A maker of car body members welds pressed hat sections by hand-held gun. Output is limited by the time the gun waits while parts are loaded. The maker needs a spot welding robot with a double gun and a two-station table, so that one operator loads at one station while the robot welds at the other.

The part is 1.14 m long and 0.22 m wide, of two 1.5 mm sheets. It is located by a round hole and a slot, both 8.2 mm wide and 842 mm apart. The two guns serve different spots: one needs high force, the other must get into narrow corners.

The cell stands on ordinary factory floors, which are uneven but may be drilled. It works among weld spatter and dripping water. The controller and weld timer stand in their own cabinets. The site supplies 400 V three-phase, air at 6 bar and cooling water at 4 bar.

The builder is a general machinery firm with machining, sheet metal, welding, moulding and assembly shops. Foundries, forges, heat treaters, platers and drive makers supply it.

| Target | Value |
|---|---|
| Volume | 200 cells a year |
| Reach to wrist centre | 2.4 m |
| Payload at tool face, gun included | 120 kg |
| Speed, main axes / wrist axes | 100°/s / 150°/s |
| Repeatability of a spot | 0.5 mm |
| Electrode force, strong / slim gun | 2.8 / 1.4 kN |
| Change of stations | 5 s at most |
| Height of the loaded part | 0.85 to 1.1 m |
| Circle swept by the table | 3.1 m at most |
| Mass of the cell | 4,500 kg at most |
| Power failure | every arm axis holds; each can be freed by hand |
| Tool face; electrode caps | ISO 9409-1-125-6-M10; ISO 5821, 16 mm |

**Design reasoning**

## What 120 kg at 2.4 m asks

The shoulder axis stands 188 mm ahead of axis 1. With a 950 mm lower arm leaning 70° forward, and a wrist centre 1,300 mm ahead of the elbow and 225 mm above it, the reach is 188 + 950 sin 70° + √(1,300² + 225²) = 2,400 mm.

Two load cases size the arm:

- **Shoulder, lower arm at 70°.** Arm and payload ask for an estimated 6.4 kNm. The payload's share is 120 × 9.81 × 0.893 = 1.05 kNm.
- **Forearm level.** The payload at the tool face, 1.5 m from the elbow, gives 120 × 9.81 × 1.5 = 1.77 kNm.

## Where the heavy drives sit

| Choice | Taken | Alternative | Why it loses |
|---|---|---|---|
| Elbow drive | at the shoulder, through a crank and parallel bar | motor and reducer at the elbow | the forearm's moment would also load axis 2: 3.3 + 1.8 = 5.1 kNm against 4.4 rated, before the drive's own 85 kg |
| Holding the lower arm | two spring balancers | drive alone | 6.4 kNm against 4.4 rated |
| Gun supply | rotary union on axis 6 | hoses round the wrist | ±300° would wind them up |
| Table | turning beam | round disc | a disc of the same sweep and 6.35 mm thickness weighs about 300 kg; the beam's top weighs 96 kg |
| Floor | one welded frame | robot and table anchored apart | their distance would have to be set again on every floor |

## Balancing axes 2 and 3

Each balancer hangs from the elbow shaft, and its rod is pinned 170 mm above the shoulder. Leaning either way draws the rod out. Two nested springs, wound to opposite hands, start at about 4.9 kN together and reach about 9.2 kN at 70°. Two units at a 167 mm lever give 2 × 9.2 × 0.167 = 3.1 kNm. That leaves the drive 3.3 of its 4.4 kNm.

The bar takes the forearm's moment to the crank. The crank carries a counterweight of about 275 kg, all of it at least 0.58 m behind the shoulder. It gives back at least 275 × 9.81 × 0.58 = 1.6 kNm. A payload 0.56 m beyond the wrist centre asks 120 × 9.81 × 1.86 = 2.2 kNm, so axis 3 keeps 4.4 − 0.6 = 3.8 kNm for acceleration and the weight of upper arm, forearm and wrist, which is still to be summed.

## Torque and speed, axis by axis

| Axis | Drive | Rated | Speed at the motor's rating |
|---|---|---|---|
| 1 | 6 kW, cycloidal 159:1 | 3.1 kNm; 3.0 lasting at full speed | 3,000 × 6 / 159 = 113°/s |
| 2, 3 | 6 kW, cycloidal 159:1 | 4.4 kNm; 3.0 lasting at full speed | 113°/s |
| 4 | 3 kW, two spur stages 26.1:1 | 680 Nm | 230°/s |
| 5 | 2.5 kW, right-angle gearbox and spur gears 84.7:1 | 720 Nm | 156°/s |
| 6 | 1.2 kW, cycloidal 81:1 | 345 Nm; 310 lasting at full speed | 222°/s |

Axis 4 sets the limit on the payload's centre. With the hand bent square, 680 / (120 × 9.81) = 0.58 m from the axis, or about 0.56 m once the hand's own weight is counted. For a centre on axis 6 that is 0.36 m beyond the tool face; for one beside it, less. Axis 6 allows 0.29 m off its own line.

A crossed roller ring, 614 mm across, carries the whole turning frame. The axis 1 reducer therefore needs no main bearings and can be hollow for the cables. At ±182° a sliding dog meets a buffer with a soft steel tube behind it. The tube takes 112 kN × 36 mm = 4.0 kJ, against an estimated 3.9 kJ at full speed and reach. That margin of only about 3% is too thin for a stop that protects people. A longer tube in a longer housing is needed, which must still clear the turning frame; its length has to be worked out for the softest steel with the motor still pushing, and proved by crushing samples.

## Wrist gears and their play

Hardening distorts teeth, and we do not grind them. Each mesh is hobbed with at least 0.12 mm of play, and the seats are ground true to the teeth after hardening. In axis 4 the layshaft's bearings sit in eccentric cups with eleven index holes. In axis 5 the idler stands on two eccentrics. Both are set to 0.03 mm at the tightest tooth. We expect 1 to 4 arcmin of play at axis 4 and 2 to 5 at axis 5. That is too much for the spots, so a drive maker must grind these teeth after all, at extra cost, and we must set them closer than 0.03 mm, which alone leaves 2 arcmin at axis 5; the play that both axes may keep has to be worked out.

## Two guns on one plate

Both guns swing one copper arm against a fixed one by air cylinder.

- **Strong gun:** 4.8 kN at 176 mm above the pivot, electrodes 269 mm below it: 4.8 × 176 / 269 = 3.1 kN.
- **Slim gun:** 3.0 × 106 / 196 = 1.6 kN at 6 bar.

Each gun floats ±6 mm on an air slide, so that the fixed electrode settles on the sheet. The slim gun's slant arms twist under load and are keyed to their caps. The straight arms can be turned until the electrodes meet. Phenolic plates and glass-epoxy sleeves insulate the holders from the frame. Water runs through a 6 mm tube to each electrode and back round it.

## Table, fixtures and floor

The table axis stands 2,850 mm from axis 1. The fixtures sweep a radius of about 1.39 m, which leaves more than 0.5 m to the circle of the counterweight. The part's middle lies about 1.75 m from axis 1 and its far corners up to 1.93 m, within the wrist centre's 2.4 m; whether both guns reach every spot within the axes' ranges must be worked out spot by spot.

The operator loads within the table's sweep. A fence, with a screen that turns on the table, must close off the robot, whose controller needs safe limits that keep the gun short of both. A light curtain at the loading side, with its reset button outside, must hold the table still while anyone is inside; its distance follows from the stopping time, still to be measured.

Each 1,200 mm fixture plate slopes 12° toward the operator. It carries six posts, two toggle clamps and two 8 mm locating pins, 460 + 382 = 842 mm apart to suit the part's 8.2 mm hole and slot. The floor frame is of 127 × 101.6 mm tube on eight levelling feet, which are anchored.

## Materials and processes at 200 a year

This volume pays for foundry patterns and drill jigs, but not for dies.

| Pieces | Material | Process | What it asks of the shape |
|---|---|---|---|
| Base, counterweight | cast iron | sand casting, milling | 1.5° draft, 4 mm stock on faces |
| Frame, arms, crank, bar, wrist housings | ductile iron | sand casting, most of them cored; milling | tooling holes as a common datum |
| Hood, gear case cover, wrist covers | aluminium A356 | sand casting | even walls |
| Floor frame, beam, fixtures | S235 | sawn and cut, welded | room for fillets |
| Forearm | S355 | welded, stress-relieved, then milled | stock on faces and pilots |
| Gears | 16MnCr5 | turned, hobbed, case-hardened; teeth ground by a drive maker | run-out for hob and grinding wheel |
| Shafts, pins, trunnion | 42CrMo4 | turned; bearing seats ground | shoulders for bearings |
| Balancers | S355, spring steel | turned, sawn, coiled | welded ends |
| Gun plates; levers | aluminium 6061-T6; S355 | laser cut, bored | flat outlines |
| Gun arms; holders; caps | copper, for the strong gun CuCr1Zr; copper; brass | bent, CuCr1Zr then aged; milled; milled | round tube, split clamp |

Motors, reducers, bearings, union, transformers, cylinders, index table and toggle clamps are bought.

## Cables and hoses

The arm's harness rises through the hollow of axis 1, climbs inside the lower arm and runs through the forearm. The wrist parts at four plugs under a hatch, two each for motors 5 and 6. Motor 6's lead rolls in a U round axis 5, so it bends and does not twist. Three hoses and two cables for the gun run outside, along the upper arm, and loop down to the union.

## Building and servicing it

1. Weld and level the floor frame; fit the base, slewing ring and axis 1 reducer.
2. Set the frame on and clock it; hoist in lower arm and crank together; push the shoulder reducers in from outside.
3. Fit the upper arm with its gears already set, then bar, counterweight, forearm and tested wrist.
4. Hang the balancers, whose springs were closed in a press.
5. Draw in the harness, then fit motor 1 and the covers.
6. Fit gun, union, table and fixtures; set each zero with a gauge pin.

Two screws through a balancer's head hold its springs while the unit is changed.

## Check against the brief

| Target | Verdict |
|---|---|
| 200 a year | met: no process needs a larger run |
| Reach 2.4 m | met, 2,400 mm |
| Payload 120 kg | met on rated torque at axes 2, 4, 5 and 6, with its centre within 0.56 m of the wrist centre and 0.29 m of axis 6; axis 3, and the gun's own mass and centre, to be summed; acceleration to be tested |
| 100 / 150°/s | met, 113 and at least 156°/s |
| Repeatability 0.5 mm | missed if the load reverses: 5 arcmin at 0.8 m from axis 5 is 1.2 mm; to be tested with ground teeth |
| 2.8 / 1.4 kN | 3.1 / 1.6 kN before friction; the slim gun needs at least 6 × 1.4 / 1.6 = 5.3 bar at its cylinder, so friction and the loss from the site's 6 bar must be measured |
| Station change 5 s | met: 180 / 50 = 3.6 s, plus 0.7 s of ramps even at 1,000 kg·m² |
| Part height | met, 0.92 to 0.99 m at its flanges |
| Swept circle 3.1 m | met, 2.8 m |
| Mass 4,500 kg | 3,870 kg by estimate, without fence and screen; these must be weighed against the 630 kg left |
| Power failure | holding: spring brakes on all six motors, to be tested at 120 kg; freeing by hand: met, as a 24 V battery in the cabinet feeds the release buttons, which would else lose their 24 V; its size must still be set, and 7 Ah would hold the largest brake, at 0.75 A, open for 7 / 0.75 = 9 hours |
| Standard faces | met: six M10 on 125 mm; 16 mm caps to ISO 5821 |
| Spatter, dripping water | open: the arm's trunk has a spatter-proof sleeve, but the gun's 6 and 8 mm polyurethane hoses and the table clamps' 10 mm ones lie bare and must be of a spatter-proof kind; motors and boxes need a protection class against drips |
| Cooling water at 4 bar | pressure met, the fittings bear 10 bar; flow through each arm to be worked out |

Trade-offs, of which the outside hoses and the slim gun's arms stay open:

- The axis 1 crush tube is replaced after a full-speed hit.
- Near the ends of axis 4 the outside hoses bend and twist more than they bear for long, and the 400 V weld cable with them. The controller must keep the axis within angles that a bending test has to find.
- Gun and table leave less than the bare arm's ranges.
- The strong gun's arms see about 160 MPa, over twice the 70 MPa or so at which soft copper yields, so they are of dearer CuCr1Zr, aged after bending. The slim gun's arms are still of soft copper, which is too weak for them as well: 1.6 kN at 139 mm below the holder and 80 mm beside it bends them with 73 MPa and twists them with 21 MPa, together √(73² + 3 × 21²) = about 82 MPa. They must be of CuCr1Zr too.

Open points, not yet in the model that follows:

- Holding up its release: crush tube, housing and its seat on the base, ground wrist teeth, CuCr1Zr for the slim gun's arms, spatter-proof hoses for guns and clamps, drip-proof motors and boxes, fence, screen and light curtain; also the sums for axis 3, the gun's mass and centre, the reach to each spot and the water flow.
- Needed before a cell first runs: axis 4 limits, safe limits toward fence and screen.

design.py (build123d, millimetres) builds the pieces and their assembly, and ends with product, the parts list, where each made piece names the folder of its shop programs. Its other words: bodies: what moves as one, the first standing still; joins: how the copies of a body hold; joints: a tree, each at 0 in the pose drawn; loops: pins that close a linkage; couples: gears, screws, belts and cables; followers: pushed along until they touch; springs: their two ends; order: each copy with the way it comes from, and how far; show: about six seconds of the product at work; stands: false if it is held, hung or bolted down; mounted: what a wall, door or bench holds; pushed: stays until it is moved on; slings: cloth or cord fast to two bodies; yearly: how many are made in a year; spec: the ratings, loads, sizes and flows of such a product; drives: what moves each axis; tools: tool points with their payload; harnesses: wires and cables with their ends, holds and runs, cut to length; tolerances: datums, sizes and fits that matter, by piece. Part 1 of 8:

FILE: design.py
"""Six-axis parallel-bar robot, 2.4 m and 120 kg, with a double spot welding gun and a two-station table."""
import math
from collections import namedtuple
from functools import cache
from itertools import combinations

from build123d import *


# ---------------------------------------------------------------- Axes
# Each link has X forward, Y to its left and Z up, as it stands in the calibration pose.
DECK_TOP = 250
SHOULDER_X, SHOULDER_Z = 188, 900
LOWER_ARM, ELBOW_RISE, FOREARM, WRIST = 950, 225, 1300, 200
CRANK, BAR_Y = 430, -200
POSE_1, POSE_2, POSE_3, POSE_5, POSE_6 = 14, -14, 4, 86, 51
# The gun is fed through a rotary union on axis 6, so the hoses follow axes 4 and 5 only.
RANGES = {1: (-180, 180), 2: (-70, 70), 3: (-28, 105), 4: (-300, 300), 5: (-120, 120), 6: (-300, 300)}

# ---------------------------------------------------------------- Shop sizes
DRAFT, STOCK, LEAD_IN = 1.5, 4, 0.8
PIPE = 9.73  # ISO 228 G1/8
PITCH = {3: 0.5, 4: 0.7, 5: 0.8, 6: 1, 8: 1.25, PIPE: 0.907, 10: 1.5, 12: 1.75, 16: 2, 20: 2.5, 24: 3, 30: 3.5}
CLEAR = {3: 3.4, 4: 4.5, 5: 5.5, 6: 6.6, 8: 9, 10: 11, 12: 13.5, 16: 17.5, 20: 22, 24: 25}
HEAD = {3: 5.5, 4: 7, 5: 8.5, 6: 10, 8: 13, 10: 16, 12: 18, 16: 24, 20: 30}

KEY_DEPTH = {5: 2.3, 6: 2.8, 8: 3.3, 10: 3.3}
BREAK, TOOLING_HOLE, SMALL_TOOLING_HOLE = 0.5, 9, 7
SYNC_PIN, WRIST_SYNC_PIN = 12, 8  # each axis is at zero when a gauge pin passes the reamed holes of its two links
GASKET, GASKET_SET = 2, 1.7
PRESS, SHRUNK, K5, M5, N7, P7 = 0.06, 0.09, 0.01, 0.03, 0.02, 0.04  # interference of the fits, ISO 286
LOCATE, SLIDE, PLAY, SHIM, PLUG_SQUEEZE = 0.01, 0.04, 0.15, 0.91, 0.2

Cut = namedtuple("Cut", "kind plane size depth at above cored through", defaults=(((0, 0),), 0, 0, False))
Round = namedtuple("Round", "outside bore", defaults=((),))
Gear = namedtuple("Gear", "module teeth start end shift thin", defaults=(0, 0.06))
Strip = namedtuple("Strip", "path wide thick radius")
Tube = namedtuple("Tube", "wide high wall long")
Bearing = namedtuple("Bearing", "name bore d wide cup grams")
Clamp = namedtuple("Clamp", "bore high screw long", defaults=(30,))
Motor = namedtuple("Motor", "square spigot circle screw stator brake resolver shaft reach key plug")
Gun = namedtuple("Gun", "side windows lever pivot eye lever_top rise screws gland chambers stroke")
Post = namedtuple("Post", "name x y turn foot cap")
CENTRE = ((0, 0),)


def toward(way, x=0, y=0, z=0):
    """The plane through a point that looks along "+X", "-Y" and so on; its u is X, or Y on a plane that looks along X."""
    normal = [int(way[0] + "1") * (way[1] == axis) for axis in "XYZ"]
    return Plane((x, y, z), x_dir=(0, 1, 0) if way[1] == "X" else (1, 0, 0), z_dir=normal)


def polar(radius, angle):
    return radius * math.cos(math.radians(angle)), radius * math.sin(math.radians(angle))


def ring(diameter, count, first=0):
    return [polar(diameter / 2, first + 360 * k / count) for k in range(count)]


def grid(us, vs):
    return [(u, v) for u in us for v in vs]


def spots(plane, points=CENTRE, *frames):
    """The places of points on a plane, in each of the frames."""
    return [frame * plane.location * Pos(u, v) for frame in frames or [Location()] for u, v in points]


def corners(points):
    """The corner circles of an anticlockwise polygon of (u, v, radius)."""
    circles = []
    for k, (u, v, radius) in enumerate(points):
        here = Vector(u, v)
        back, on = ((Vector(*p[:2]) - here).normalized() for p in (points[k - 1], points[(k + 1) % len(points)]))
        centre = here + (back + on).normalized() * radius / math.sin(math.radians(back.get_angle(on) / 2))
        circles.append((centre.X, centre.Y, math.copysign(radius, on.cross(back).Z)))
    return circles


def faced(plane, size, at=CENTRE, cored=0, above=STOCK + 1):
    """Stock milled off down to the plane, over a diameter or over (length, width, corner radius)."""
    return Cut("face", plane, size, 0, at, above, cored)


def pocket(plane, size, depth, at=CENTRE, cored=0, above=0, through=False):
    return Cut("pocket", plane, size, depth, at, above, cored, through)


def seat(plane, d, depth, at=CENTRE, cored=0, through=False):
    """An H7 bore with a lead-in."""
    return Cut("seat", plane, d, depth, at, 0, cored, through)


def spigot(plane, d, high, outer):
    """A pilot with a lead-in, left standing when the face round it is taken down out to the outer diameter."""
    return Cut("spigot", plane, outer, high, CENTRE, 0, d)


def back_faced(plane, d, depth, bore):
    """A face that lies so deep and looks away, cut through its bore."""
    return Cut("back", plane, d, depth, CENTRE, 0, bore)


def tapered(plane, d, depth):
    """A 1:10 socket, ISO 1089."""
    return Cut("taper", plane, d, depth)


def drilled(plane, d, depth, at=CENTRE, above=0):
    return Cut("drill", plane, d, depth, at, above, 0, True)


def blind(plane, d, depth, at=CENTRE):
    return Cut("drill", plane, d, depth, at)


def reamed(plane, d, depth, at=CENTRE, through=False):
    return Cut("ream", plane, d, depth, at, 0, 0, through)


def ream_drill(d):
    return d - (0.3 if d <= 13 else 0.5)


def tapped(plane, d, depth, at=CENTRE, through=False):
    return Cut("tap", plane, d, depth, at, 0, 0, through)


def sunk(plane, d, depth, at, sink=None, above=0):
    """Clearance holes with counterbores for ISO 4762 heads."""
    return [drilled(plane, CLEAR[d], depth, at, above), Cut("counterbore", plane, HEAD[d] + 2, d + 1 if sink is None else sink, at, above)]


def tooling_holes(plane, depth, at):
    """The two that lie farthest apart are reamed for the fixture's pins, so that all set-ups of a casting share one datum"""
    pins = max(combinations(at, 2), key=lambda pair: math.dist(*pair))
    return [reamed(plane, TOOLING_HOLE, depth, pins, True), drilled(plane, TOOLING_HOLE, depth, [hole for hole in at if hole not in pins])]


def pivot_seat(plane, thick, at=CENTRE):
    """The pilot bore and the thread for a pivot pin."""
    return [seat(plane, PIVOT_PILOT, PIVOT_SEAT, at), tapped(plane.offset(-PIVOT_SEAT), 24, thick - PIVOT_SEAT, at, True)]


def cup_seat(plane, way):
    """The bore, the flange's recess and the dowel hole for an eccentric cup whose throw points that way along v."""
    centre, floor = [(LAYSHAFT_Y, -way * CUP_THROW)], plane.offset(-CUP_FLANGE[1])
    return [pocket(plane, CUP_FLANGE[0] + 2, CUP_FLANGE[1], centre), seat(floor, CUP_D, CUP_LONG - CUP_FLANGE[1], centre),
            reamed(floor, CUP_DOWEL[0], CUP_DOWEL[1] - CUP_FLANGE[1], shifted(centre, 0, way * CUP_INDEX_R))]


def tip_diameter(gear):
    return gear.module * (gear.teeth + 2 + 2 * gear.shift)


def centres(a, b):
    return a.module * (a.teeth + b.teeth) / 2


def oblong(us, vs, radius):
    """An anticlockwise rectangle with round corners."""
    return [(us[0], vs[0], radius), (us[1], vs[0], radius), (us[1], vs[1], radius), (us[0], vs[1], radius)]


def shifted(points, u, v=0):
    return [(a + u, b + v) for a, b in points]


def clamp_screws(clamp):
    return grid(sorted({15 - clamp.long / 2, clamp.long / 2 - 15}), (-clamp.bore / 2 - 8, clamp.bore / 2 + 8))


def box_screws(size):
    return grid([0], (-size[1] / 2 - 14, size[1] / 2 + 14))


def clamp_top(clamp):
    return Plane.XY.offset(clamp.high + clamp.bore / 2 + 6)


# ---------------------------------------------------------------- Stock and bought units
SHEET_2, SHEET_3, PLATE_6, PLATE_13, PLATE_19, PLATE_25, PLATE_32, BOARD = 1.52, 3.04, 6.35, 12.7, 19.05, 25.4, 31.75, 1.6
MAIN_MOTOR = Motor(190, 180, 215, 12, 170, 42, 34, 32, 58, 10, 23)  # IEC 72 flange FF215
FOREARM_MOTOR = Motor(140, 130, 165, 10, 190, 45, 45, 24, 50, 8, 23)  # IEC 72 flange FF165
WRIST_MOTOR = Motor(100, 95, 115, 8, 195, 40, 40, 14, 54, 5, 17)  # IEC 72 flange FF115
HAND_MOTOR = Motor(90, 80, 100, 6, 85, 40, 40, 14, 30, 5, 0)  # IEC 72 flange FF100
MOTOR_FLANGE, MOTOR_PILOT, MOTOR_SEAT, AIR_GAP = 16, 4, 4.3, 0.5
MOTOR_O_RING = 150, 3
MAIN_BRAKE_D, MAIN_RESOLVER_D = 156, 108
MAIN_RATIO, ANGLE_RATIO, HAND_RATIO = 159, 20, 81
TAPER_70 = Bearing("taper roller bearing 32014 X", 70, 110, 25, (0, 19), 840)
TAPER_100 = Bearing("taper roller bearing 32020 X", 100, 150, 32, (0, 24), 1900)
TAPER_120 = Bearing("taper roller bearing 32024 X", 120, 180, 38, (0, 29), 3250)
ROLLER_25 = Bearing("cylindrical roller bearing NJ 205 ECP", 25, 52, 15, (0, 15), 140)
ROLLER_30 = Bearing("sealed spherical roller bearing BS2-2206-2RS", 30, 62, 25, (0, 25), 340)
BALL_70 = Bearing("deep groove ball bearing 6014-2RS", 70, 110, 20, (0, 20), 600)
NEEDLE_30 = Bearing("needle bearing NA6906", 30, 47, 30, (0, 30), 190)
NEEDLE_35 = Bearing("sealed full-complement roller bearing 35 x 55 x 36", 35, 55, 36, (2.2, 33.8), 310)
SEALS = {"Elbow inner seal": (70, 90, 10), "Elbow outer seal": (55, 110, 12), "Forearm seal": (150, 180, 15), "Cable tube seal": (55, 72, 8), "Barrel seal": (192, 204, 3.6)}
TRUNK_CLAMP, ARM_CLAMP, LEAD_CLAMP, HOSE_CLAMP, HOSE_COLLAR = Clamp(34, 30, 60), Clamp(31, 28, 60), Clamp(8, 11, 30), Clamp(48, 72, 120, 110), Clamp(48, 45, 25)
TUBE_CLAMP, TABLE_CLAMP, GROMMET_HOLES = Clamp(18, 26, 55), Clamp(20, 18, 40), {11: 25, 6: -25}
GROMMETS = {"Shelf grommet": (40, 18, PLATE_6), "Guard grommet": (25, 9, 18)}  # hole, bundle, wall
STANDOFF, STANDOFF_STUD, EARTH_WASHER, EARTH_LUG = 12, 6, (6.4, 11, 0.7), 0.8

# ---------------------------------------------------------------- Base and axis 1
BASE_D, BASE_TOP, BASE_WALL, BASE_ROOF, BASE_RING = 860, 330, 13, 18, 38
FOOT_REACH, FOOT_WIDE, FOOT_HIGH, FOOT_ANGLES = 545, 210, 40, (0, 120, 240)
FOOT_RIB, FOOT_RIB_HIGH = 22, 190
FOOT_BOLTS = [polar(492, angle + side) for angle in FOOT_ANGLES for side in (-3.8, 3.8)]
PORT_X, PORT_WIDE, PORT_HIGH, PORT_Z = -470, 340, 180, 120  # connector box at the rear
PORT_SCREWS, PORT_ARM_SCREWS = grid((-140, 0, 140), (-80, 80)), grid((-25, 25), [28])
PORT_SOCKETS = {50: [(0, -25)], 25: grid([-58], (-48, -5)), 20: grid((58, 94, 130), [-15])}
POWER_SOCKET, POWER_CUTOUT, POWER_SCREWS = (-104, 0), (35, 112, 2), grid((-16, 16), (-65, 65))  # heavy-duty housing, size 24 B
PORT_ARM = Strip([(PLATE_6 / 2, -14), (PLATE_6 / 2, -62), (290, -62)], 76, PLATE_6, 8)
SLEW_BORE, SLEW_RACE, SLEW_D, SLEW_HIGH, SLEW_STEP, SLEW_PILOT, SLEW_PLAY = 474, 544, 614, 56, 4, 4, 0.06
SLEW_OUTER_SCREWS, SLEW_INNER_HOLES = ring(590, 32), ring(498, 32, 90 + 180 / 32)
SLEW_INNER_SCREWS = [(x, y) for x, y in SLEW_INNER_HOLES[::-1] if x > 100 or -225 < x < -150]  # the others lie under the cheeks and the motor
SWIVEL_D, SWIVEL_PILOT, SWIVEL_OUTPUT, SWIVEL_SPIGOT, SWIVEL_BORE, SWIVEL_DROP, SWIVEL_FLANGE = 456, 400, 370, 140, 110, 60, 28
SWIVEL_HIGH, SWIVEL_FLOAT = SLEW_HIGH - SLEW_PILOT, 1  # the slewing ring alone carries the frame; the reducer's output floats in its case
SWIVEL_CASE_SCREWS = ring(430, 12, 15)
SWIVEL_OUTPUT_SCREWS = [polar(120, angle) for angle in range(-100, 101, 25)]
# The reducer's case is clocked to 0.02 from the turning slewing ring, and then the frame with the output; each is moved in its pilot's play and tightened; two diamond pins take its torque.
CLOCKING_PLAY, SWIVEL_DOWEL, SWIVEL_CASE_DOWELS, SLEW_DOWELS = 0.12, (10, 50), ring(430, 2, 60), [polar(249, angle) for angle in (22.5, 213.75)]
SWIVEL_FILL, SYNC_1_Z, BASE_EARTH = polar(205, -45), 299, (32, 254)  # the earth terminal's angle and height
DRAIN_Z, DRAIN_PLUG_Z, DRAIN_WALL = 280, 250, (410, 424)  # a hose falls from the bottom of the gear space to a plug in the base's wall
# A rib of the frame pushes the dog along its slot, and at 182 degrees each way onto a buffer; behind it a tube crushes at 112 kN over 36 mm.
# That stops the arm from full speed at full reach; a crushed tube is replaced
DOG_X, DOG_SLIDE, DOG_RIB, DOG_HOUSING, DOG_SCREWS, DOG_SINK = 348, 46, 30, (76.2, 340, 63.5), grid((-22, 22), (-153, 153)), 18
STOP_DOG, DOG_FLATS, DOG_DOWEL, DOG_DOWELS = Round([(90, 0, 18), (44, 18, 105)]), (60, 38), (16, 30), grid([0], (-153, 153))  # the flats of foot and stem
DOG_BUFFER, CRUSH_TUBE, CRUSH_Z, CRUSH_ROOM = (40, 15), (38.1, 3.4, (0, 56)), 44, (56, 36)

# ---------------------------------------------------------------- Frame
FRAME_SEAT = BASE_TOP + SLEW_HIGH
SKIRT_LOW, SKIRT_TOP, SKIRT_D, SKIRT_TOP_D, FRAME_WALL = 290, 535, 930, 880, 13
WELL_D, WELL_FLOOR = 550, FRAME_SEAT + 32
MOTOR_1_X, MOTOR_1_Z = -155, WELL_FLOOR + 22
CHEEK_IN, CHEEK_OUT, CHEEK_WALL = 262, 362, 15
CHEEK = [*corners([(-10, 900, 1), (-110, 440, 30), (220, 440, 30), (408, 545, 80), (432, 755, 70), (494, 810, 70), (503, 942, 26), (580, 972, 27), (450, 1058, 200), (345, 1103, 200), (200, 1101, 1)])[1:-1],
         (SHOULDER_X, SHOULDER_Z, 200)]
CHEEK_POCKET, CHEEK_EDGE = [(-66, 556, 30), (378, 556, 40), (410, 760, 80), (472, 820, 50), (484, 1008, 40), (350, 1076, 60), (24, 960, 20)], 22
PILLAR_IN, PILLAR_BACK = 160, [(290, 430, 2), (600, 430, 2), (600, 900, 2), (388, 900, 2), (388, 758, 10), (404, 735, 20), (383, 568, 40), (290, 520, 2)]  # each cheek's front turns inward under a buffer
CHEEK_WINDOW, CHEEK_WINDOW_Z = (120, 64), 640
FRAME_TOOLING, CHEEK_TOOLING = grid((-310, 310), (-225, 225)) + grid([-388], (-70, 70)), [(150, 580), (325, 590), (140, 700), (265, 685), (420, 860), (400, 990)]
# The arm meets its buffers flat, 2 degrees past each end of axis 2, and the counterweight meets its own 1.5 past the low end of axis 3
STOP_2_ARM, STOP_2_Y, STOP_2_BUFFER, STOP_3_X = 200, 208, (80, 40), -622
STOP_2_LUG, STOP_2_ROOT = [(-90, -52, 12), (14, -52, 20), (46, -24, 10), (46, 0, 4), (-90, 0, 4)], oblong((-86, -28), (-46, -4), 10)
SYNC_2, SYNC_3 = (90, 158), (-182, 0)
HUB_Y = 242
RV_D, RV_PILOT, RV_OUTPUT, RV_LONG, RV_FLANGE, RV_SPIGOT = 330, 284, 244, 137, 25, 120
RV_SEAT = CHEEK_OUT - RV_FLANGE - HUB_Y
RV_CASE_SCREWS, RV_OUTPUT_SCREWS = ring(308, 12, 15), ring(180, 9)
GEAR_COVER_THICK, GREASE_PLUGS = 34, ring(230, 4)
GEAR_COVER_GAP = 0.5  # the cover stands off the cheek, so that its screws clamp the reducer's flange alone
ROD_RELIEF, ROD_RELIEF_DEEP, ROD_RELIEFS = (50, 50, 10), 8, grid((-78, 78), [172])  # a balancer's rod swings over the cover's rim at each end of axis 2
SHELF_X, SHELF_Z, SHELF_NECK, SHELF_NOSE = 345, 543, (146, 76), (384, 214)  # where it narrows, and to what
SHELF = Strip([(TRUNK_CLAMP.high + PLATE_6 / 2, 170), (TRUNK_CLAMP.high + PLATE_6 / 2, PLATE_6 / 2), (427, PLATE_6 / 2)], 264, PLATE_6, 8)
HOOD_X, HOOD_CREST, HOOD_WIDE, HOOD_HIGH, HOOD_WALL, HOOD_FOOT = (150, 425), 232, 210, 190, 5, 9
HOOD_SCREWS, SHELF_SCREWS = grid((185, 275, 365), (-118, 118)), grid((SHELF_X - 22, SHELF_X + 22), (-50, 50))
SMB_X, SMB_SIZE, SMB_HOLES, SMB_GROMMET_X = 284, (150, 160), grid((-69, 69), (-74, 74)), 183
SMB_BATTERY = (62, 28)
BATTERY_PEGS = shifted(grid((0, -14.99), [-27.165]), *SMB_BATTERY)  # Keystone 2462
BRAKE_X, BRAKE_Z, BRAKE_BOARD_SIZE, BRAKE_BOARD_HOLES = 44, 671, (124, 64), grid((-56, 56), (-26, 26))
BRAKE_BUTTONS, ENABLE_BUTTON, BRAKE_PLUGS = grid(range(-45, 46, 18), [-14]), (42, 20), grid((-46, 0), [23])  # a brake lifts only while the enable button is held too
PLUG_PEGS = [*shifted([(1.5, 4.32)], *BRAKE_PLUGS[0]), *shifted(grid((2.15, 12.85), [4.32]), *BRAKE_PLUGS[1])]  # Molex Micro-Fit 43045
GUARD_SIZE, GUARD_RIM, GUARD_ROOF, GUARD_DROP, BOOT_HOLE, BUTTON_HIGH = (152.4, 142, 41.275), 11, 3, 26, 11, 13
BUTTON_WELL, BUTTON_WELL_FLOOR = (16, 24, 8), 31.75  # each boot lies 6.5 down in a well of its own
GUARD_SCREWS, GUARD_GROMMET = grid((-70.5, 70.5), (-55, 0, 55)), (-20, 68)

# ---------------------------------------------------------------- Lower arm, crank and bar
ARM_ROWS = [(15, -100, 126), (170, -100, 142), (416, -100, 138), (424, -100, 130), (855, -100, 108)]  # height, back, front
ARM_HALF, ARM_WALL, ARM_EDGE, ARM_BEAD = 240, 11, 26, (300, 12, 5)
LEG_R, LEG_IN, STUB_LEG_R, STUB_LEG_Y = 124, 196, 85, (-128, -88)
LUG_R, LUG_Y = 95, (175, 245)
SCOOP = [(0, 0, 128), (-135, 545, 30), (-300, 0, 100)]  # room for the crank
SCOOP_LIP = 40  # the front wall ends blunt where the scoop runs out of it
# Just past each end of the elbow's travel the upper arm meets a buffer: its nose the one in front, its tail the one behind.
BUFFER_X, BUFFER_Z, BUFFER_SIZE, BUFFER_SCREWS = 180, 690, (220, 70, 40), grid((-70, 70), [0])
BUFFER_PAD_HIGH, BUFFER_PAD_WALL = 70, 34  # the pad under the front buffer is cored from inside the arm
TAIL_BUFFER, TAIL_BUFFER_PLACE = (70, 30), (-138, 575)
ARM_CLAMP_X, ARM_CLAMP_Z = 92, (215, 790)
ARM_TOOLING = grid([105], (262, 360)) + grid((-62, 72), (620, 770))
CRANK_HUB_R, CRANK_WEB, EYE_R = 112, (-176, -134), 42
WEIGHT_X, WEIGHT_HALF, PAD_THICK, PAD_Y, PAD_Z = -580, 350, 38, 120, (-25, 80)
WEIGHT_SIDE = [(WEIGHT_X + STOCK, -35), (WEIGHT_X + STOCK, 82), (-850, 190), (-905, 190), (-925, 115), (-1015, 115), (-1015, -35)]
WEIGHT_HUMP, WEIGHT_EDGE = [(-450, -140, 50), (-450, 36, 50), (-835, 194, 90), (-912, 194, 50), (-965, -140, 50)], 45
WEIGHT_SLOTS, WEIGHT_SLOT = grid([-802], range(-280, 281, 70)), (344, 24)  # cored to keep the walls under 60
WEIGHT_SCREWS = grid((-95, -35, 25, 85), [0])
WEIGHT_RECESS, WEIGHT_RECESS_Z = oblong((-830, WEIGHT_X + 60), (-245, 245), 30), 5
BAR_THICK, BAR_DEEP = 40, 58
PIVOT_COLLAR, PIVOT_PILOT, PIVOT_SEAT = 6, 30, 7
# The pins are set with thread locker and 450 Nm; each washer is wider than its bearing and keeps the eye on
PIVOT_PIN = Round([(24, -33, -10), (20, -10, -6), (PIVOT_PILOT - K5, -6, 0), (54, 0, PIVOT_COLLAR), (35 + K5, PIVOT_COLLAR, PIVOT_COLLAR + NEEDLE_35.wide - 0.3)])
PIVOT_WASHER = Round([(62, 0, 6)], [(13.5, 0, 6)])
CRANK_JOURNAL = Round([(60 + SHRUNK, -30, 0), (80, 0, 6), (70 + K5, 6, 26)])

# ---------------------------------------------------------------- Balancers; z runs from the elbow shaft down the can
BALANCER_Y, PIVOT_RISE = 420, 170
ELBOW_UP, ELBOW_AHEAD = polar(LOWER_ARM, POSE_2)
BALANCER_OUT = math.hypot(ELBOW_AHEAD, ELBOW_UP - PIVOT_RISE) - (LOWER_ARM - PIVOT_RISE)
BALANCER_LEAN = math.degrees(math.atan2(ELBOW_AHEAD, ELBOW_UP - PIVOT_RISE))
BALANCER_STROKE = 127
CAN_D, CAN_WALL, CAN_Z = 158.75, 4.76, (70, 632)
ROD_D, ROD_WALL, ROD_Z = 60.325, 6.35, (94, 716)
GUIDE_D, GUIDE_WALL, GUIDE_Z = 41.275, 3.175, (82, 580)
CAN_HEAD = Round([(158, 62, 70), (149, 70, 82)])
CAN_FOOT = Round([(111, 612, 620), (149, 620, 632), (158, 632, 644)], [(102, 612, 620), (64, 620, 624), (72, 624, 638), (75, 638, 640.65), (72, 640.65, 644)])
GUIDE_RING = Round([(71.95, 624, 638)], [(60.45, 624, 638)])
GUIDE_BUSH = Round([(34.8, 562, 580), (47.3, 580, 610)], [(26, 562, 610)])
PISTON = Round([(146, 86, 106), (111, 106, 114)], [(48, 86, 94), (60.5, 94, 106), (102, 106, 114)])  # a rim here and on the foot centres both springs
SPRING_SLEEVE, SLEEVE_PIN, SLEEVE_PIN_Z = (73.025, 5.56, (118, 466)), (6, 12), 140  # it keeps the inner spring straight, as the can does the outer
ROD_PLUG = Round([(47.5, 686, 716), (60, 716, 722)])
SPRINGS = {"Outer spring": (145, 16, 14, 660), "Inner spring": (100, 12, 24, 650)}  # outside, wire, coils, free length; wound to opposite hands
SPRING_FITTED = CAN_FOOT.outside[1][1] - PISTON.outside[0][2] - BALANCER_OUT

# ---------------------------------------------------------------- Upper arm and axis 4; z of the round pieces is X of the arm
EAR_R, EAR_Y, EAR_SEAT, EAR_EDGE = 108, (250, 335), 280, 26
EAR = [(0, 0, EAR_R), (36, 150, 66), (-36, 150, 66)]
BARREL_D, BARREL_FRONT, BARREL_WALL = 244, 310, 13
YOKE_FLOOR, YOKE_ROWS = 112, [(60, -165, 175, 322, 90), (160, -140, 130, 296, 80), (250, -118, 110, 262, 70), (304, -98, 98, 212, 60)]  # y, back, front, top, radius
CASE_X, CASE_FLOOR, CASE_HALF, CASE_LEFT, CASE_WALL, CASE_COVER = (-300, -180), -210, 128, 242, 20, 22
CASE_ROUNDS = [(0, 0, CASE_HALF), (CASE_LEFT - CASE_HALF, 0, CASE_HALF)]
TAIL_Y, RAIL_Z = (-176, -128), 356
# The seats of all seven gears are ground true to the pitch circle after the quench. Eccentrics take up a wheel's growth; its 0.1 out of round swings the play by 0.07.
# The shop grinds no teeth, so every mesh is cut with 0.12 of play or more, 0.04 to 0.1 of its module
# The layshaft's bearings sit in eccentric cups, each held by a dowel in one of eleven holes of its flange; a hole is 0.025 of play in the last mesh.
# The play is measured at the forearm all round; both cups are moved on by the same count until the tightest tooth has 0.03, and bonded. That leaves 1 to 4 arcmin.
PINION_4, WHEEL_4A = Gear(1.5, 28, -299, -275), Gear(1.5, 116, -297, -277, thin=0.09)  # 0.03 more, for the play of the motor's pilot
PINION_4B, WHEEL_4B = Gear(2.5, 13, -262, -211, 0.4), Gear(2.5, 82, -260, -216, -0.4)
LAYSHAFT_Y, MOTOR_4_ANGLE, CUP_D, CUP_LONG, CUP_THROW = centres(PINION_4B, WHEEL_4B), 45, 60, 18, 0.2
CUP_FLANGE, CUP_DOWEL, CUP_INDEX_R, CUP_INDEX = (80, 2), (4, 10), 35, range(-50, 51, 10)
MOTOR_4_Y, MOTOR_4_DROP = shifted([polar(centres(PINION_4, WHEEL_4A), MOTOR_4_ANGLE)], LAYSHAFT_Y)[0]
MOTOR_PINION = Round([(36, -312, -299), (tip_diameter(PINION_4), -299, -275)], [(FOREARM_MOTOR.shaft + 0.025, -312, -275)])  # keyed and bonded, which spares the motor's bearings a press
FIRST_WHEEL = Round([(40, -299.5, -297), (tip_diameter(WHEEL_4A), -297, -277), (46, -277, -262)], [(28, -299.5, -262)])
LAYSHAFT = Round([(25 + K5, -314, -300), (28 + P7, -300, -262), (tip_diameter(PINION_4B), -262, -211), (25 + K5, -211, -197)])
BEARING_CUP = Round([(CUP_D - SLIDE / 2, -CUP_LONG, -CUP_FLANGE[1]), (CUP_FLANGE[0], -CUP_FLANGE[1], 0)], [(44, -CUP_LONG, 0)])
MAIN_WHEEL = Round([(tip_diameter(WHEEL_4B), -260, -216), (118, -216, -215), (56 - LOCATE, -215, -209)], [(55, -260, -230), (48, -230, -209)])
CABLE_BORE, BUSH_BARB, BUSH_BARB_Z, BUSH_GROOVE = 47.6, 48.3, -310, 48.6  # the bush's barb snaps into a groove of the tube
CABLE_TUBE = Round([(55, -326, -261), (55 + SHRUNK, -260, -230)], [(CABLE_BORE, -326, BUSH_BARB_Z - 0.2), (BUSH_GROOVE, BUSH_BARB_Z - 0.2, -305), (CABLE_BORE, -305, -230)])
CABLE_BUSH = Round([(60, -336, -326), (CABLE_BORE - 0.1, -326, BUSH_BARB_Z), (BUSH_BARB, BUSH_BARB_Z, -309.5), (46.7, -306.5, -306)],
                   [(54, -336, -335.5), (47, -333, -332.5), (43, -327, -306)])  # its bell mouth keeps the trunk off the turning steel
TUBE_SHAFT = Round([(100 + M5, SHIM - 215, -178), (108, -178, 250), (120 + M5, 250, 292), (150, 292, 314)], [(56, SHIM - 215, -203), (50.8, -203, 300), (56, 300, 314)])
FOREARM_PILOT, WELD_STOCK = (170, 6), 2
SHAFT_FLANGE = Round([(55.95, 309, 314), (236, 314, 340), (FOREARM_PILOT[0] - PLAY, 340, 345)], [(48, 309, 345)])
HUB_SCREWS, SHAFT_SCREWS, FOREARM_SCREWS = ring(78, 8, 22.5), ring(96, 8), ring(208, 10, 18)
CASE_SCREWS = [*(polar(CASE_HALF - 10, angle) for angle in range(90, 271, 45)), (110, -118), (197, -83), (232, -10), (100, 118)]
CASE_DOWELS, SYNC_4 = [polar(CASE_HALF - 10, 112.5), (159, -109)], [(104, 0)]
# Each elbow shaft is pressed through the whole of its lug from inside, and its flange is screwed to the lug with 120 Nm.
# 2.5 kNm from balancer and arm give 41 MPa at the seat's edges, under the fit's 53 MPa
ELBOW_SEAT, ELBOW_FLANGE, ELBOW_SCREWS = 80, (125, 18), ring(104, 6)
ELBOW_SHAFT = Round([(ELBOW_FLANGE[0], LUG_Y[0] - ELBOW_FLANGE[1], LUG_Y[0]), (ELBOW_SEAT + PRESS, *LUG_Y), (70 + K5, 255, 299), (70, 300, 319), (55, 319, 402), (35 + K5, 402, 437.7)])
ELBOW_NUT, ELBOW_THREAD, TAB_WASHER = (92, 12), (70, 2, 319, 301), 1.5  # DIN 981 KM14, DIN 5406 MB14
FOREARM_X, FOREARM_FLANGE_LONG, FOREARM_D, FOREARM_WALL = (340, 955), 60, 171.45, 9.53
# A spigot centres each flange in the tube. The weldment is stress-relieved at 580 C; then both faces, pilots and hole circles are cut true to one axis.
FOREARM_FLANGE = Round([(236, -WELD_STOCK, 24), (186, 24, 28), (174, 56, FOREARM_FLANGE_LONG), (152.2, FOREARM_FLANGE_LONG, 68)], [(166, -WELD_STOCK, 4), (146.05, 4, 68)])
HATCH_X, HATCH_FLAT, HATCH_SIZE, HATCH_SCREWS = 555, 62, (120.65, 220, PLATE_25), grid((-53, 53), (-90, 0, 90))  # a hand hole for the wrist's plugs
PLUG_TAB_X, PLUG_TAB_R, PLUG_TAB_ANGLE, PLUG_TAB_WIDE, HAND_SOCKET = HATCH_X - 45, 54, 60, 32, 20  # each carries an M17 socket
RAIL_X, RAIL_HALF, RAIL_SCREWS, HOSE_CLAMP_X = (-560, 480), 62, grid((-250, -28), (-30, 30)), -95
BOOM_X, BOOM_HALF, COLLAR_X, COLLAR_SCREWS = (-150, 790), 40, 772, grid([0], (-12, 12))
JUNCTION_X, JUNCTION_SIZE, JUNCTION_SCREWS = -515, (90, 180, 160), grid((-28, 28), (-46, 46))

# ---------------------------------------------------------------- Wrist; z of the round pieces runs outward along axis 5
FORK_X, FORK_R, FORK_IN, FORK_OUT, FORK_SEAT = FOREARM_X[1] - FOREARM, 137, 96, 128, 100
DRUM_R, DRUM_HALF, DRUM_FLAT, DRUM_WALL, DRUM_SIDE = 136, 93, 104, 10, 22
# The idler stands off the line of centres on two eccentrics, which one screw clamps. The pin moves it across that line and sets the sum of the two plays;
# the sleeve moves it along the line and shares the sum out. Each mesh is set to 0.03 at its tightest tooth, which leaves 2 to 5 arcmin at the hand.
PINION_5, IDLER_5, WHEEL_5 = Gear(3, 17, 131, 161), Gear(3, 25, 131, 161), Gear(3, 72, 134, 158)
IDLER_ANGLE, IDLER_THROW, SLEEVE_THROW = 174, 1, 0.5
IDLER_X, IDLER_Y = polar(centres(IDLER_5, WHEEL_5), IDLER_ANGLE)
PINION_5_ANGLE = 180 + math.degrees(math.asin(IDLER_Y / centres(PINION_5, IDLER_5)))
PINION_5_X = IDLER_X + polar(centres(PINION_5, IDLER_5), PINION_5_ANGLE)[0]
FORK_SIDE = [(0, 0, FORK_R), (PINION_5_X, 0, 62)]
TILT_WHEEL = Round([(56 - LOCATE, 88, 93), (100 + M5, 93, 132), (118, 132, 134), (tip_diameter(WHEEL_5), 134, 158)])
TRUNNION = Round([(55.95, 88, DRUM_HALF + SHIM), (100 + M5, DRUM_HALF + SHIM, 132), (118, 132, 143)], [(44, 88, 143)])
IDLER = Round([(tip_diameter(IDLER_5), 131, 161)], [(NEEDLE_30.d - P7, 131, 161)])
IDLER_FOOT, IDLER_SEAT, IDLER_JOURNAL = 23, 16, 26
IDLER_PIN = Round([(IDLER_JOURNAL - LOCATE, FORK_OUT - IDLER_SEAT + 0.5, 165), (34, 165, 169)])
IDLER_SLEEVE = Round([(NEEDLE_30.bore + K5, FORK_OUT + 0.5, 161), (36, 161, 161.5), (46, 161.5, 165)], [(22, FORK_OUT + 0.5, 165)])
IDLER_WASHER = (30.1, 47, 3)
PINION_SHAFT = Round([(24, -30, 49), (29, 52, 102), (30 + M5, 102, 128), (38, 128, 131), (tip_diameter(PINION_5), 131, 161)])
RETAINER_WASHER, RETAINERS = (5.3, 15, 1.2), shifted([polar(35.5, angle) for angle in (80, -80)], PINION_5_X)  # ISO 7093; they lap over the outer ring of the pinion's bearing
SYNC_5, CLIP_PLACE, CLIP_REACH, CLIP_BAND = polar(124, 82), (53, 169), 12, 1.2  # the clip's screw by radius and angle
NECK_ROWS = [(-311, 236, 236), (-290, 231, 231), (-240, 242, 236), (-165, 254, 246), (-100, 255, 250), (-40, 254, 250)]  # x, width, height
# The lead of motor 6 comes from the neck through a cored channel in the cheek, and out under the dome
LEAD_CHANNEL, LEAD_CHANNEL_WIDE = [(-240, 80, 4), (-160, 80, 4), (-157, 103, 8), (-94, 103, 6), (-94, 119, 4), (-165, 119, 30), (-240, 96, 4)], 48
LEAD_MOUTH, LEAD_MOUTH_X, LEAD_CLAMP_PLACE = (30, 46, 12), -109, (102, 145)
ROUND_DOME_LAND, ROUND_DOME_SCREWS = 10, ring(2 * FORK_R - 20, 3, 100)
ANGLE_FLANGE_D, ANGLE_SEAT, ANGLE_BODY, ANGLE_LEAD_Y = 170, 11, 96, 63
ANGLE_SCREWS = grid((-26, 26), (-70, 70))
DOME_RIM, DOME_HIGH, DOME_TAIL, DOME_WALL, DOME_LAND, DOME_SEAT = 24, 66, 50, 6, 20, 18
DOME_SCREWS = [*(polar(FORK_R - 11, angle) for angle in (0, 55, -55, 108, -108)), (-160, 70), (-160, -70), (PINION_5_X - 51, 0)]
DOME_SIDE = [(-60, 0, 110), FORK_SIDE[1]]
DOME_PLUGS, DOME_FILL, ROUND_DOME_FILL = [(0, 0), (PINION_5_X + 30, 0)], (-60, -68, 60), (-52, 74, 60)
HAND_D, HAND_PILOT, HAND_OUTPUT, HAND_X = 159, 133, 118, (114, 140, 160, 180)
HAND_ADAPTER = Round([(125.95, 92, DRUM_FLAT), (HAND_D, DRUM_FLAT, HAND_X[1])], [(80, 92, 96.3), (40, 96.3, 112), (HAND_PILOT, 112, HAND_X[1])])
HAND_CASE_SCREWS, HAND_OUTPUT_SCREWS = ring(146, 12, 15), ring(100, 6, 15)
HAND_PLUG_X = 111  # grease in and out
TOOL_FLANGE = Round([(59.95, -24, -20), (160, -20, 0)], [(30, -24, -8), (80, -8, 0)])  # ISO 9409-1-125-6-M10
TOOL_SCREWS, TOOL_DOWEL_ANGLE = ring(125, 6), 30
TOOL_DOWEL = [polar(62.5, TOOL_DOWEL_ANGLE)]

# ---------------------------------------------------------------- Rotary union; z = 0 is the tool flange's face, the gun lies below
UNION_HIGH, UNION_D, UNION_Z, UNION_SPIGOT = 64, 200, (-58, -8), (100, 26)
UNION_PORTS, UNION_BRUSHES, UNION_HALF = -215, 180, 62  # how far the port block and the brush housing reach along axis 5
UNION_PIN, UNION_PIN_X, UNION_STOP_THICK = 16, -115, 9.53  # a slot on the wrist keeps the stator from turning
UNION_STOP = [(-138, -20, 12), (-61, -30, 4), (-61, 30, 4), (-138, 20, 12)]
HOSE_POST_X, HOSE_POST_TURN, HOSE_POST_REACH, HOSE_POST_Z = -170, -54, 182, 134
HOSE_POST_SCREWS = grid((HOSE_POST_REACH - 20, HOSE_POST_REACH + 20), [0])
HOSE_POST = Strip([(PLATE_6 / 2, HOSE_POST_Z + 15), (PLATE_6 / 2, PLATE_6 / 2), (HOSE_POST_REACH + 34, PLATE_6 / 2)], 60, PLATE_6, 8)

# ---------------------------------------------------------------- Guns; X runs from the fixed to the moving arm
GUN_HALF, GUN_BLOCK = 55, (57.15, 25.4)
GUN_TOPS, GUN_ANVIL, ANVIL_HIGH, ANVIL_DOWELS = (-180, 50), (GUN_BLOCK[1] / 2 - 140, -272), 95.25, grid([0], (-34, 34))
# Each gun floats on a slide: air draws its fixed electrode off the sheet as it opens, and lets it settle there as it shuts
EQUALISER_TOP, EQUALISER_FLOAT, EQUALISER_SCREWS = 12.7, 6, grid((-133, -113, -17, 3), [-GUN_BLOCK[1] / 2])
GUN_PIN = Round([(19.97, 0.2 - GUN_HALF - PLATE_13, GUN_HALF + PLATE_13 - 0.2)])
LEVER_BUSH = (20, 23, 21.5, 30, 1.5)  # ISO 3547, PTFE-lined and run dry: its bore once it is pressed in, outside, length, flange and wall
HUB_HALF = GUN_HALF - 0.2 - LEVER_BUSH[4]
LEVER_HUB = Round([(38.1, -HUB_HALF, HUB_HALF)])  # welded to both faces of the lever, it takes the slant arms' 130 Nm into two bushes 88 apart
HOLDER_X, HOLDER_SIDE, HOLDER_WIDE, HOLDER_Z, HOLDER_BORE = 140 + SHEET_3, 57.15, 76.2, (-365, -224), 74
PAD_X, SEAT_Z = HOLDER_X - SHEET_3 - PLATE_19, (GUN_ANVIL[1] - ANVIL_HIGH / 2, GUN_ANVIL[1] + ANVIL_HIGH / 2)
LARGE_GUN = Gun(
    side=[(-228, 0, 6), (-228, -120, 20), (-200, -150, 20), (-200, -240, 16), (-148, -240, 6), (-148, -324, 8), (85, -290, 25), (85, 0, 6)],
    windows=[[(-162, -34, 10), (-162, -212, 4), (-74, -212, 6), (-74, -266, 10), (-14, -266, 10), (-14, -212, 6), (42, -212, 4), (42, -34, 10)]],
    lever=[(98, -56, 18), (95, -124, 30), (79, -226, 12), (22, -226, 22), (22, -284, 22), (PAD_X, SEAT_Z[0], 2), (PAD_X, SEAT_Z[1] + 2, 2), (140, SEAT_Z[1] + 2, 2), (140, -56, 18)],
    pivot=(50, -255), eye=(-205, -79), lever_top=(118, -79), rise=0, screws=grid((-176, 56), [-170]), gland=(-56, GUN_HALF + 22, -162), chambers=(60, 150), stroke=32)
SMALL_GUN = Gun(
    side=[(-148, 0, 6), (-148, -194, 8), (112, -206, 24), (112, -140, 20), (30, 0, 10)],
    windows=[oblong((-92, 25), (-112, -34), 10), oblong((-72, 12), (-178, -128), 8)],
    lever=[(75, -52, 16), (72, -140, 30), (58, -158, 14), (58, -205, 22), (PAD_X, -205, 10), (PAD_X, -52, 16)],
    pivot=(85, -178), eye=(-115, -72), lever_top=(95, -72), rise=130, screws=grid((-85, 30), [-152]), gland=(-53, GUN_HALF + 22, -152), chambers=(60,), stroke=20)
GUNS, CYLINDER_SQUARE, CYLINDER_BACK, CYLINDER_CAP = (LARGE_GUN, SMALL_GUN), 88, 22, 25
TRANSFORMER_X, TRANSFORMER_Z, TRANSFORMER_COILS = (-190, 70), (-218, -127), ((-158, -78), (-12, 38))
SMALL_TRANSFORMER_X, SMALL_TRANSFORMER_Z = (-108, 48), (-186, -120)
TIE_BAR, TIE_BAR_PLACE, TIE_BAR_SCREWS = (25.4, 290, PLATE_13), (-66, -108), grid([0], (-130, -112, 121))  # it closes the window through which cylinder and transformer are reached
MANIFOLD_X, MANIFOLD_SIZE, MANIFOLD_Z = -43, (28, 32), (-264, -124)
MANIFOLD_VALVES, MANIFOLD_SCREWS = grid([0], (-138, -179, -220)), grid([0], (-158.5, -199.5))
HOLDER_GUARD_Z, HOLDER_GUARD_SCREWS = -147, grid([-108], (-22, 22))
HOLDER_GUARD = Strip([(-98, GUN_HALF + PLATE_13 + SHEET_3 / 2), (-224, GUN_HALF + PLATE_13 + SHEET_3 / 2), (-224, -130)], 70, SHEET_3, 6)
HOLDER_SCREWS, STRAP_SCREW_Z = grid((-26, 26), (-238, -306)), -342  # 15 kN a screw keeps the seat shut under the 3 kN of the electrodes
CAP_SIZE, CAP_SLIT, CAP_SCREWS = (PLATE_32, HOLDER_WIDE, 44.45), 1, grid((-27, 27), (-354, -331))
ARM_KEY, ARM_KEYSEAT = (10, 8, 40), 5  # DIN 6885 A; it keeps a slant arm from turning in its cap
SLEEVE_D, SLEEVE_COLLAR, HOLDER_WASHER, PIN_WASHER = 13, 3, (10.5, 20, 2), (8.4, 24, 2)
WATER_Z, WATER_ROOM, FITTING_HIGH, ARM_O_RING, ARM_O_RING_SEAT = (-253, -284), (19, 24), 21, (20, 2.5), 1.9  # in through the lance, out round it
LANCE_D, LANCE_BORE, LANCE_GAP, LANCE_FITTING = 6, 4, 5, (12, 16, 13)  # the fitting by diameter, height and depth of its socket
STRAP_WIDE, STRAP_THICK, STRAP_LOW, LUG_X = 50, 12, -392, (3, 15)
ARM_X, GUN_ARM_D, GUN_ARM_BORE, GUN_ARM_BEND = HOLDER_X + HOLDER_SIDE / 2, 31.75, 12.7, 51
# An arm is a run of (straight, turn about the tube, bend) and ends in a straight.
GUN_ARMS = {"Fixed arm": [(182, 0, 90), (40, 0, 0)], "Moving arm": [(182, 0, 90), (100, 0, 0)],
            "Left slant arm": [(78, -45, 45), (110, 54.7, 60), (31, 0, 0)], "Right slant arm": [(78, 45, 45), (110, -54.7, 60), (31, 0, 0)]}
SHORT_ELECTRODE, LONG_ELECTRODE, ELECTRODE_SHANK, ELECTRODE_FACE, WEAR_STROKE = 30, 70, 15.5, 10, 8
NEAR_GUN, FAR_GUN, FAR_GUN_TURN = (-100, -150), (256, 40), 79
GUN_PLATE = [(-436, -222, 15), (-14, -222, 15), (30, -105, 30), (150, -105, 20), (150, -160, 15), (280, -184, 15), (340, 120, 15), (208, 146, 15), (150, 85, 40), (-70, 85, 40), (-130, -78, 30), (-436, -78, 15)]
TUBE_CLAMP_FACE = toward("-Z", 64, -62)
VALVE_BOX_X, VALVE_BOX_SIZE, VALVE_BOX_SCREWS = -385, (96, 140, 240), grid((-32, 32), (-54, 54))

# ---------------------------------------------------------------- Floor frame and table
TRACK, LINK_TRACK, RAIL_STARTS = 500, 330, (-3560, -780)
RAIL, SLEEPER = Tube(127, 101.6, 6.35, 1360), Tube(101.6, 50.8, 6.35, 1100)
CROSS_TUBE, LINK_TUBE = RAIL._replace(long=2 * TRACK - RAIL.wide), RAIL._replace(long=RAIL_STARTS[1] - RAIL_STARTS[0] - RAIL.long)
RAIL_TOP = DECK_TOP - PLATE_32 - SLEEPER.high
CROSS_Y = (-3490, -3060, -2640, RAIL_STARTS[0] + RAIL.long - RAIL.wide / 2, RAIL_STARTS[1] + RAIL.wide / 2)
SLEEPER_Y = (-2270, -1580, -880, -560, 0, 520)
ROBOT_PLATE_Y, DECK_Y, DECK_HALF, SLEEPER_SCREWS = (-780, 590), (-2340, -800), 565, grid((-405, -135, 135, 405), [28])
FOOT_X, FOOT_Y, FOOT_PAD = 620, (-3470, -2264, -620, 480), 210
TABLE_Y, BED_X, BED_Y = -2850, (-360, 360), (-430, 340)
BEAM_HALF, BEAM_WIDE, BEAM_TOP, BEAM_LOW, BEAM_END, BEAM_BELLY = 1330, 740, 615, 478, 515, 320
INDEXER_D, INDEXER_RIM, INDEXER_LEG, INDEXER_FLANGE, INDEXER_SCREWS, DIAL_SCREWS = 460, 540, 125, 22, ring(580, 4), ring(180, 6)
INDEX_GUARD_CORNER, INDEX_GUARD_HIGH, INDEX_GUARD_SIDE, INDEX_GUARD_FRONT, INDEX_WINDOW = (-345, -85), 250, 335, 270, oblong((125, 235), (90, 190), 8)
LOOP_CLAMP, LOOP_CLAMP_PLACES = Clamp(31, 28, 60), [(-205, -372, -32), (200, -385, 185), (-75, -95, 52)]  # x, y, heading
BEAM_SCREWS, BEAM_HOLES = grid(((PLATE_13 - BEAM_WIDE) / 2, (BEAM_WIDE - PLATE_13) / 2), (-180, 180)), grid((-180, 180), [578])
BELLY_STRIP, BEAM_EYE = (38.1, 620, PLATE_6), (-1276, 580)
INDEX_LUG, INDEX_LUG_ANGLE = (310, 40), 95  # its reach and width; it stands 3 off a stop block with a proximity switch at each station
WEDGE_X, WEDGE_Y, WEDGE_LONG, WEDGE_TIP, FIXTURE_TILT = 240, -1220, 440, 10, 12
FIXTURE_Y, FIXTURE_HALF, FIXTURE_BAR = (-20, 510), 600, (50.8, 25.4)
FIXTURE_SCREWS, FIXTURE_DOWELS, FIXTURE_EYES = grid((-300, 300), (30, 410)), grid([0], (30, 410)), grid((-525, 525), [435])
POST_TUBES = {"Post": Tube(101.6, 76.2, 4.76, 245), "Stout post": Tube(127, 101.6, 6.35, 245), "Slim post": Tube(76.2, 50.8, 4.76, 245)}
POST_FEET = {"Post foot": (190, 180), "Small post foot": (156, 120)}
POST_CAPS = {"Post cap": ((-68, 68), (-65, 90)), "Small post cap": ((-45, 45), (-45, 85))}
POSTS = [Post("Post", -460, 175, 0, "Post foot", "Post cap"), Post("Slim post", -175, 290, 0, "Small post foot", "Small post cap"), Post("Post", 25, 215, 0, "Small post foot", "Post cap"),
         Post("Slim post", 195, 290, 0, "Small post foot", "Small post cap"), Post("Stout post", 382, 175, 0, "Post foot", "Post cap"), Post("Slim post", 540, 150, 90, "Small post foot", "Small post cap")]

END_POST, STOUT_POST, LAST_POST, CLAMP_POSTS = 0, 4, 5, (1, 3)
POST_TOP, POST_TOP_SCREWS, POST_FOOT_MARGIN = 2 * PLATE_13 + POST_TUBES["Post"].long, grid((-32, 32), [58]), 16
POST_GUSSET = [(-86, PLATE_13, 2), (86, PLATE_13, 2), (36, POST_TOP - PLATE_13, 2), (-36, POST_TOP - PLATE_13, 2)]
POST_PLATE, POST_PLATE_PLACE, POST_PLATE_SCREWS = (70, 84), (198, 15), grid((-24, 10), (-16, 16))
SHIELD, SHIELD_X = (130, 245), 42
SHIELD_SCREWS = grid((SHIELD_X - 10, SHIELD_X + 10), [0])
WORK_Y, WORK_CROWN, WORK_HIGH = 185, 32, 40
WORK_ROWS = [(-505, 36, 26, 88, 0), (-400, 36, 44, 88, 0), (-300, WORK_CROWN, WORK_HIGH, 80, 0), (-90, WORK_CROWN, WORK_HIGH, 80, 0), (-60, WORK_CROWN, 26, 80, 0), (80, WORK_CROWN, 26, 80, 0),
             (110, WORK_CROWN, WORK_HIGH, 80, 0), (420, WORK_CROWN, WORK_HIGH, 80, 0), (470, 38, 54, 84, 0), (588, 38, 54, 84, 0), (630, 34, 40, 76, -34)]  # x, half crown, height, half width, level
WORK_TAB, WORK_HOLES = [(-500, 0, 2), (-485, -75, 20), (-410, -75, 30), (-330, 0, 2)], {26: grid((-350, -15, 35, 330, 530), [0]), 12: grid((-450, -270, 280, 385), [0])}
SEAM_X, SEAM_HIGH = (-300, 420), 62
LOCATING_PIN, CLAMP_PIVOT, CLAMP_OPEN = (0, -58), (70, 78), 90
CLAMP_HEAD, CLAMP_HALF = [(25, 6, 6), (98, 6, 6), (112, -22, 8), (208, -22, 10), (218, 48, 24), (168, 110, 30), (62, 110, 20), (25, 62, 16)], 20
CLAMP_LEVER, CLAMP_CYLINDER_X, CLAMP_CYLINDER_Z = [(186, 8), (420, 114), (485, 208)], 160, (-215, -22)
TOGGLE_KNEE, TOGGLE_CRANK, TOGGLE_PIN, TOGGLE_HALF = (157, 42), (73, 96), 8, 13  # the pins of the link between lever and arm, nearly in line with the lever's shaft when shut
TERMINAL_BOX, TABLE_BOXES, FLOOR_BOX, FLOOR_EARTH = (300, 400, 125), [(222, -200), (222, 600)], (-540, -2995), (-480, -3300)
TABLE_BOX, TABLE_CLAMP_FACE = (260, 260, 100), Plane((-170, 230, BEAM_TOP), x_dir=(0, 1, 0))

# ---------------------------------------------------------------- Modelling features
def belt(circles, inset=0):
    """The outline that runs anticlockwise round circles (u, v, radius); a negative radius is a hollow."""
    wheels = [(Vector(u, v), math.copysign(max((r - inset) * math.copysign(1, r), 4), r) if inset else r, r) for u, v, r in circles]
    normals = []
    for (a, _, ra), (b, _, rb) in zip(wheels, wheels[1:] + wheels[:1]):
        normals.append((b - a).normalized().rotate(Axis.Z, -math.degrees(math.acos((ra - rb) / (b - a).length))))
    arcs = []
    for k, (centre, r, full) in enumerate(wheels):
        before, after = normals[k - 1], normals[k]
        sweep = math.degrees(math.atan2(before.cross(after).Z, before.dot(after))) % math.copysign(360, r)
        middle = before.rotate(Axis.Z, sweep / 2)
        if abs(full - inset - r) > 1e-6:
            centre += middle * (full - inset - r) / math.cos(math.radians(sweep / 2))
        arcs.append([centre + n * r for n in (before, middle, after)])
    with BuildSketch() as sketch:
        with BuildLine():
            for arc, following in zip(arcs, arcs[1:] + arcs[:1]):
                ThreePointArc(*arc)
                Line(arc[2], following[0])
        make_face()
    return sketch.sketch


def pad(long, wide, radius):
    with BuildSketch() as sketch:
        RectangleRounded(long, wide, radius)
    return sketch.sketch


def drafted(plane, sketch, up, down=0, edge=0):
    """A sketch drawn up and down from its plane with foundry draft, its end edges rounded."""
    with BuildPart() as part:
        for height, way in ((up, plane.z_dir), (down, -plane.z_dir)):
            if height:
                face = (plane * sketch).face()
                extrude(face if face.normal_at().dot(way) > 0 else -face, height, taper=DRAFT)
                if edge:
                    fillet(part.faces().sort_by(Axis(plane.origin, way))[-1].edges(), edge)
    return part.part


def lofted(sections, ruled=True):
    """A solid through (plane, sketch) sections."""
    with BuildPart() as part:
        loft([(plane * sketch).face() for plane, sketch in sections], ruled=ruled)
    return part.part


def revolved(profile, plane=Plane.XY):
    """A solid about the plane's normal from (diameter, height) corners; a third number rounds a corner."""
    with BuildPart() as part:
        with BuildSketch(Plane.XZ) as section:
            Polygon(*[(p[0] / 2, p[1]) for p in profile], align=None)
            for d, z, radius in (p for p in profile if len(p) > 2):
                fillet(section.vertices().sort_by_distance((d / 2, z, 0))[0], radius)
        revolve(axis=Axis.Z)
    return plane.location * part.part


def is_groove(steps, k, side):
    return 0 < k < len(steps) - 1 and steps[k][2] - steps[k][1] < 8 and side * steps[k][0] < min(side * steps[k - 1][0], side * steps[k + 1][0])
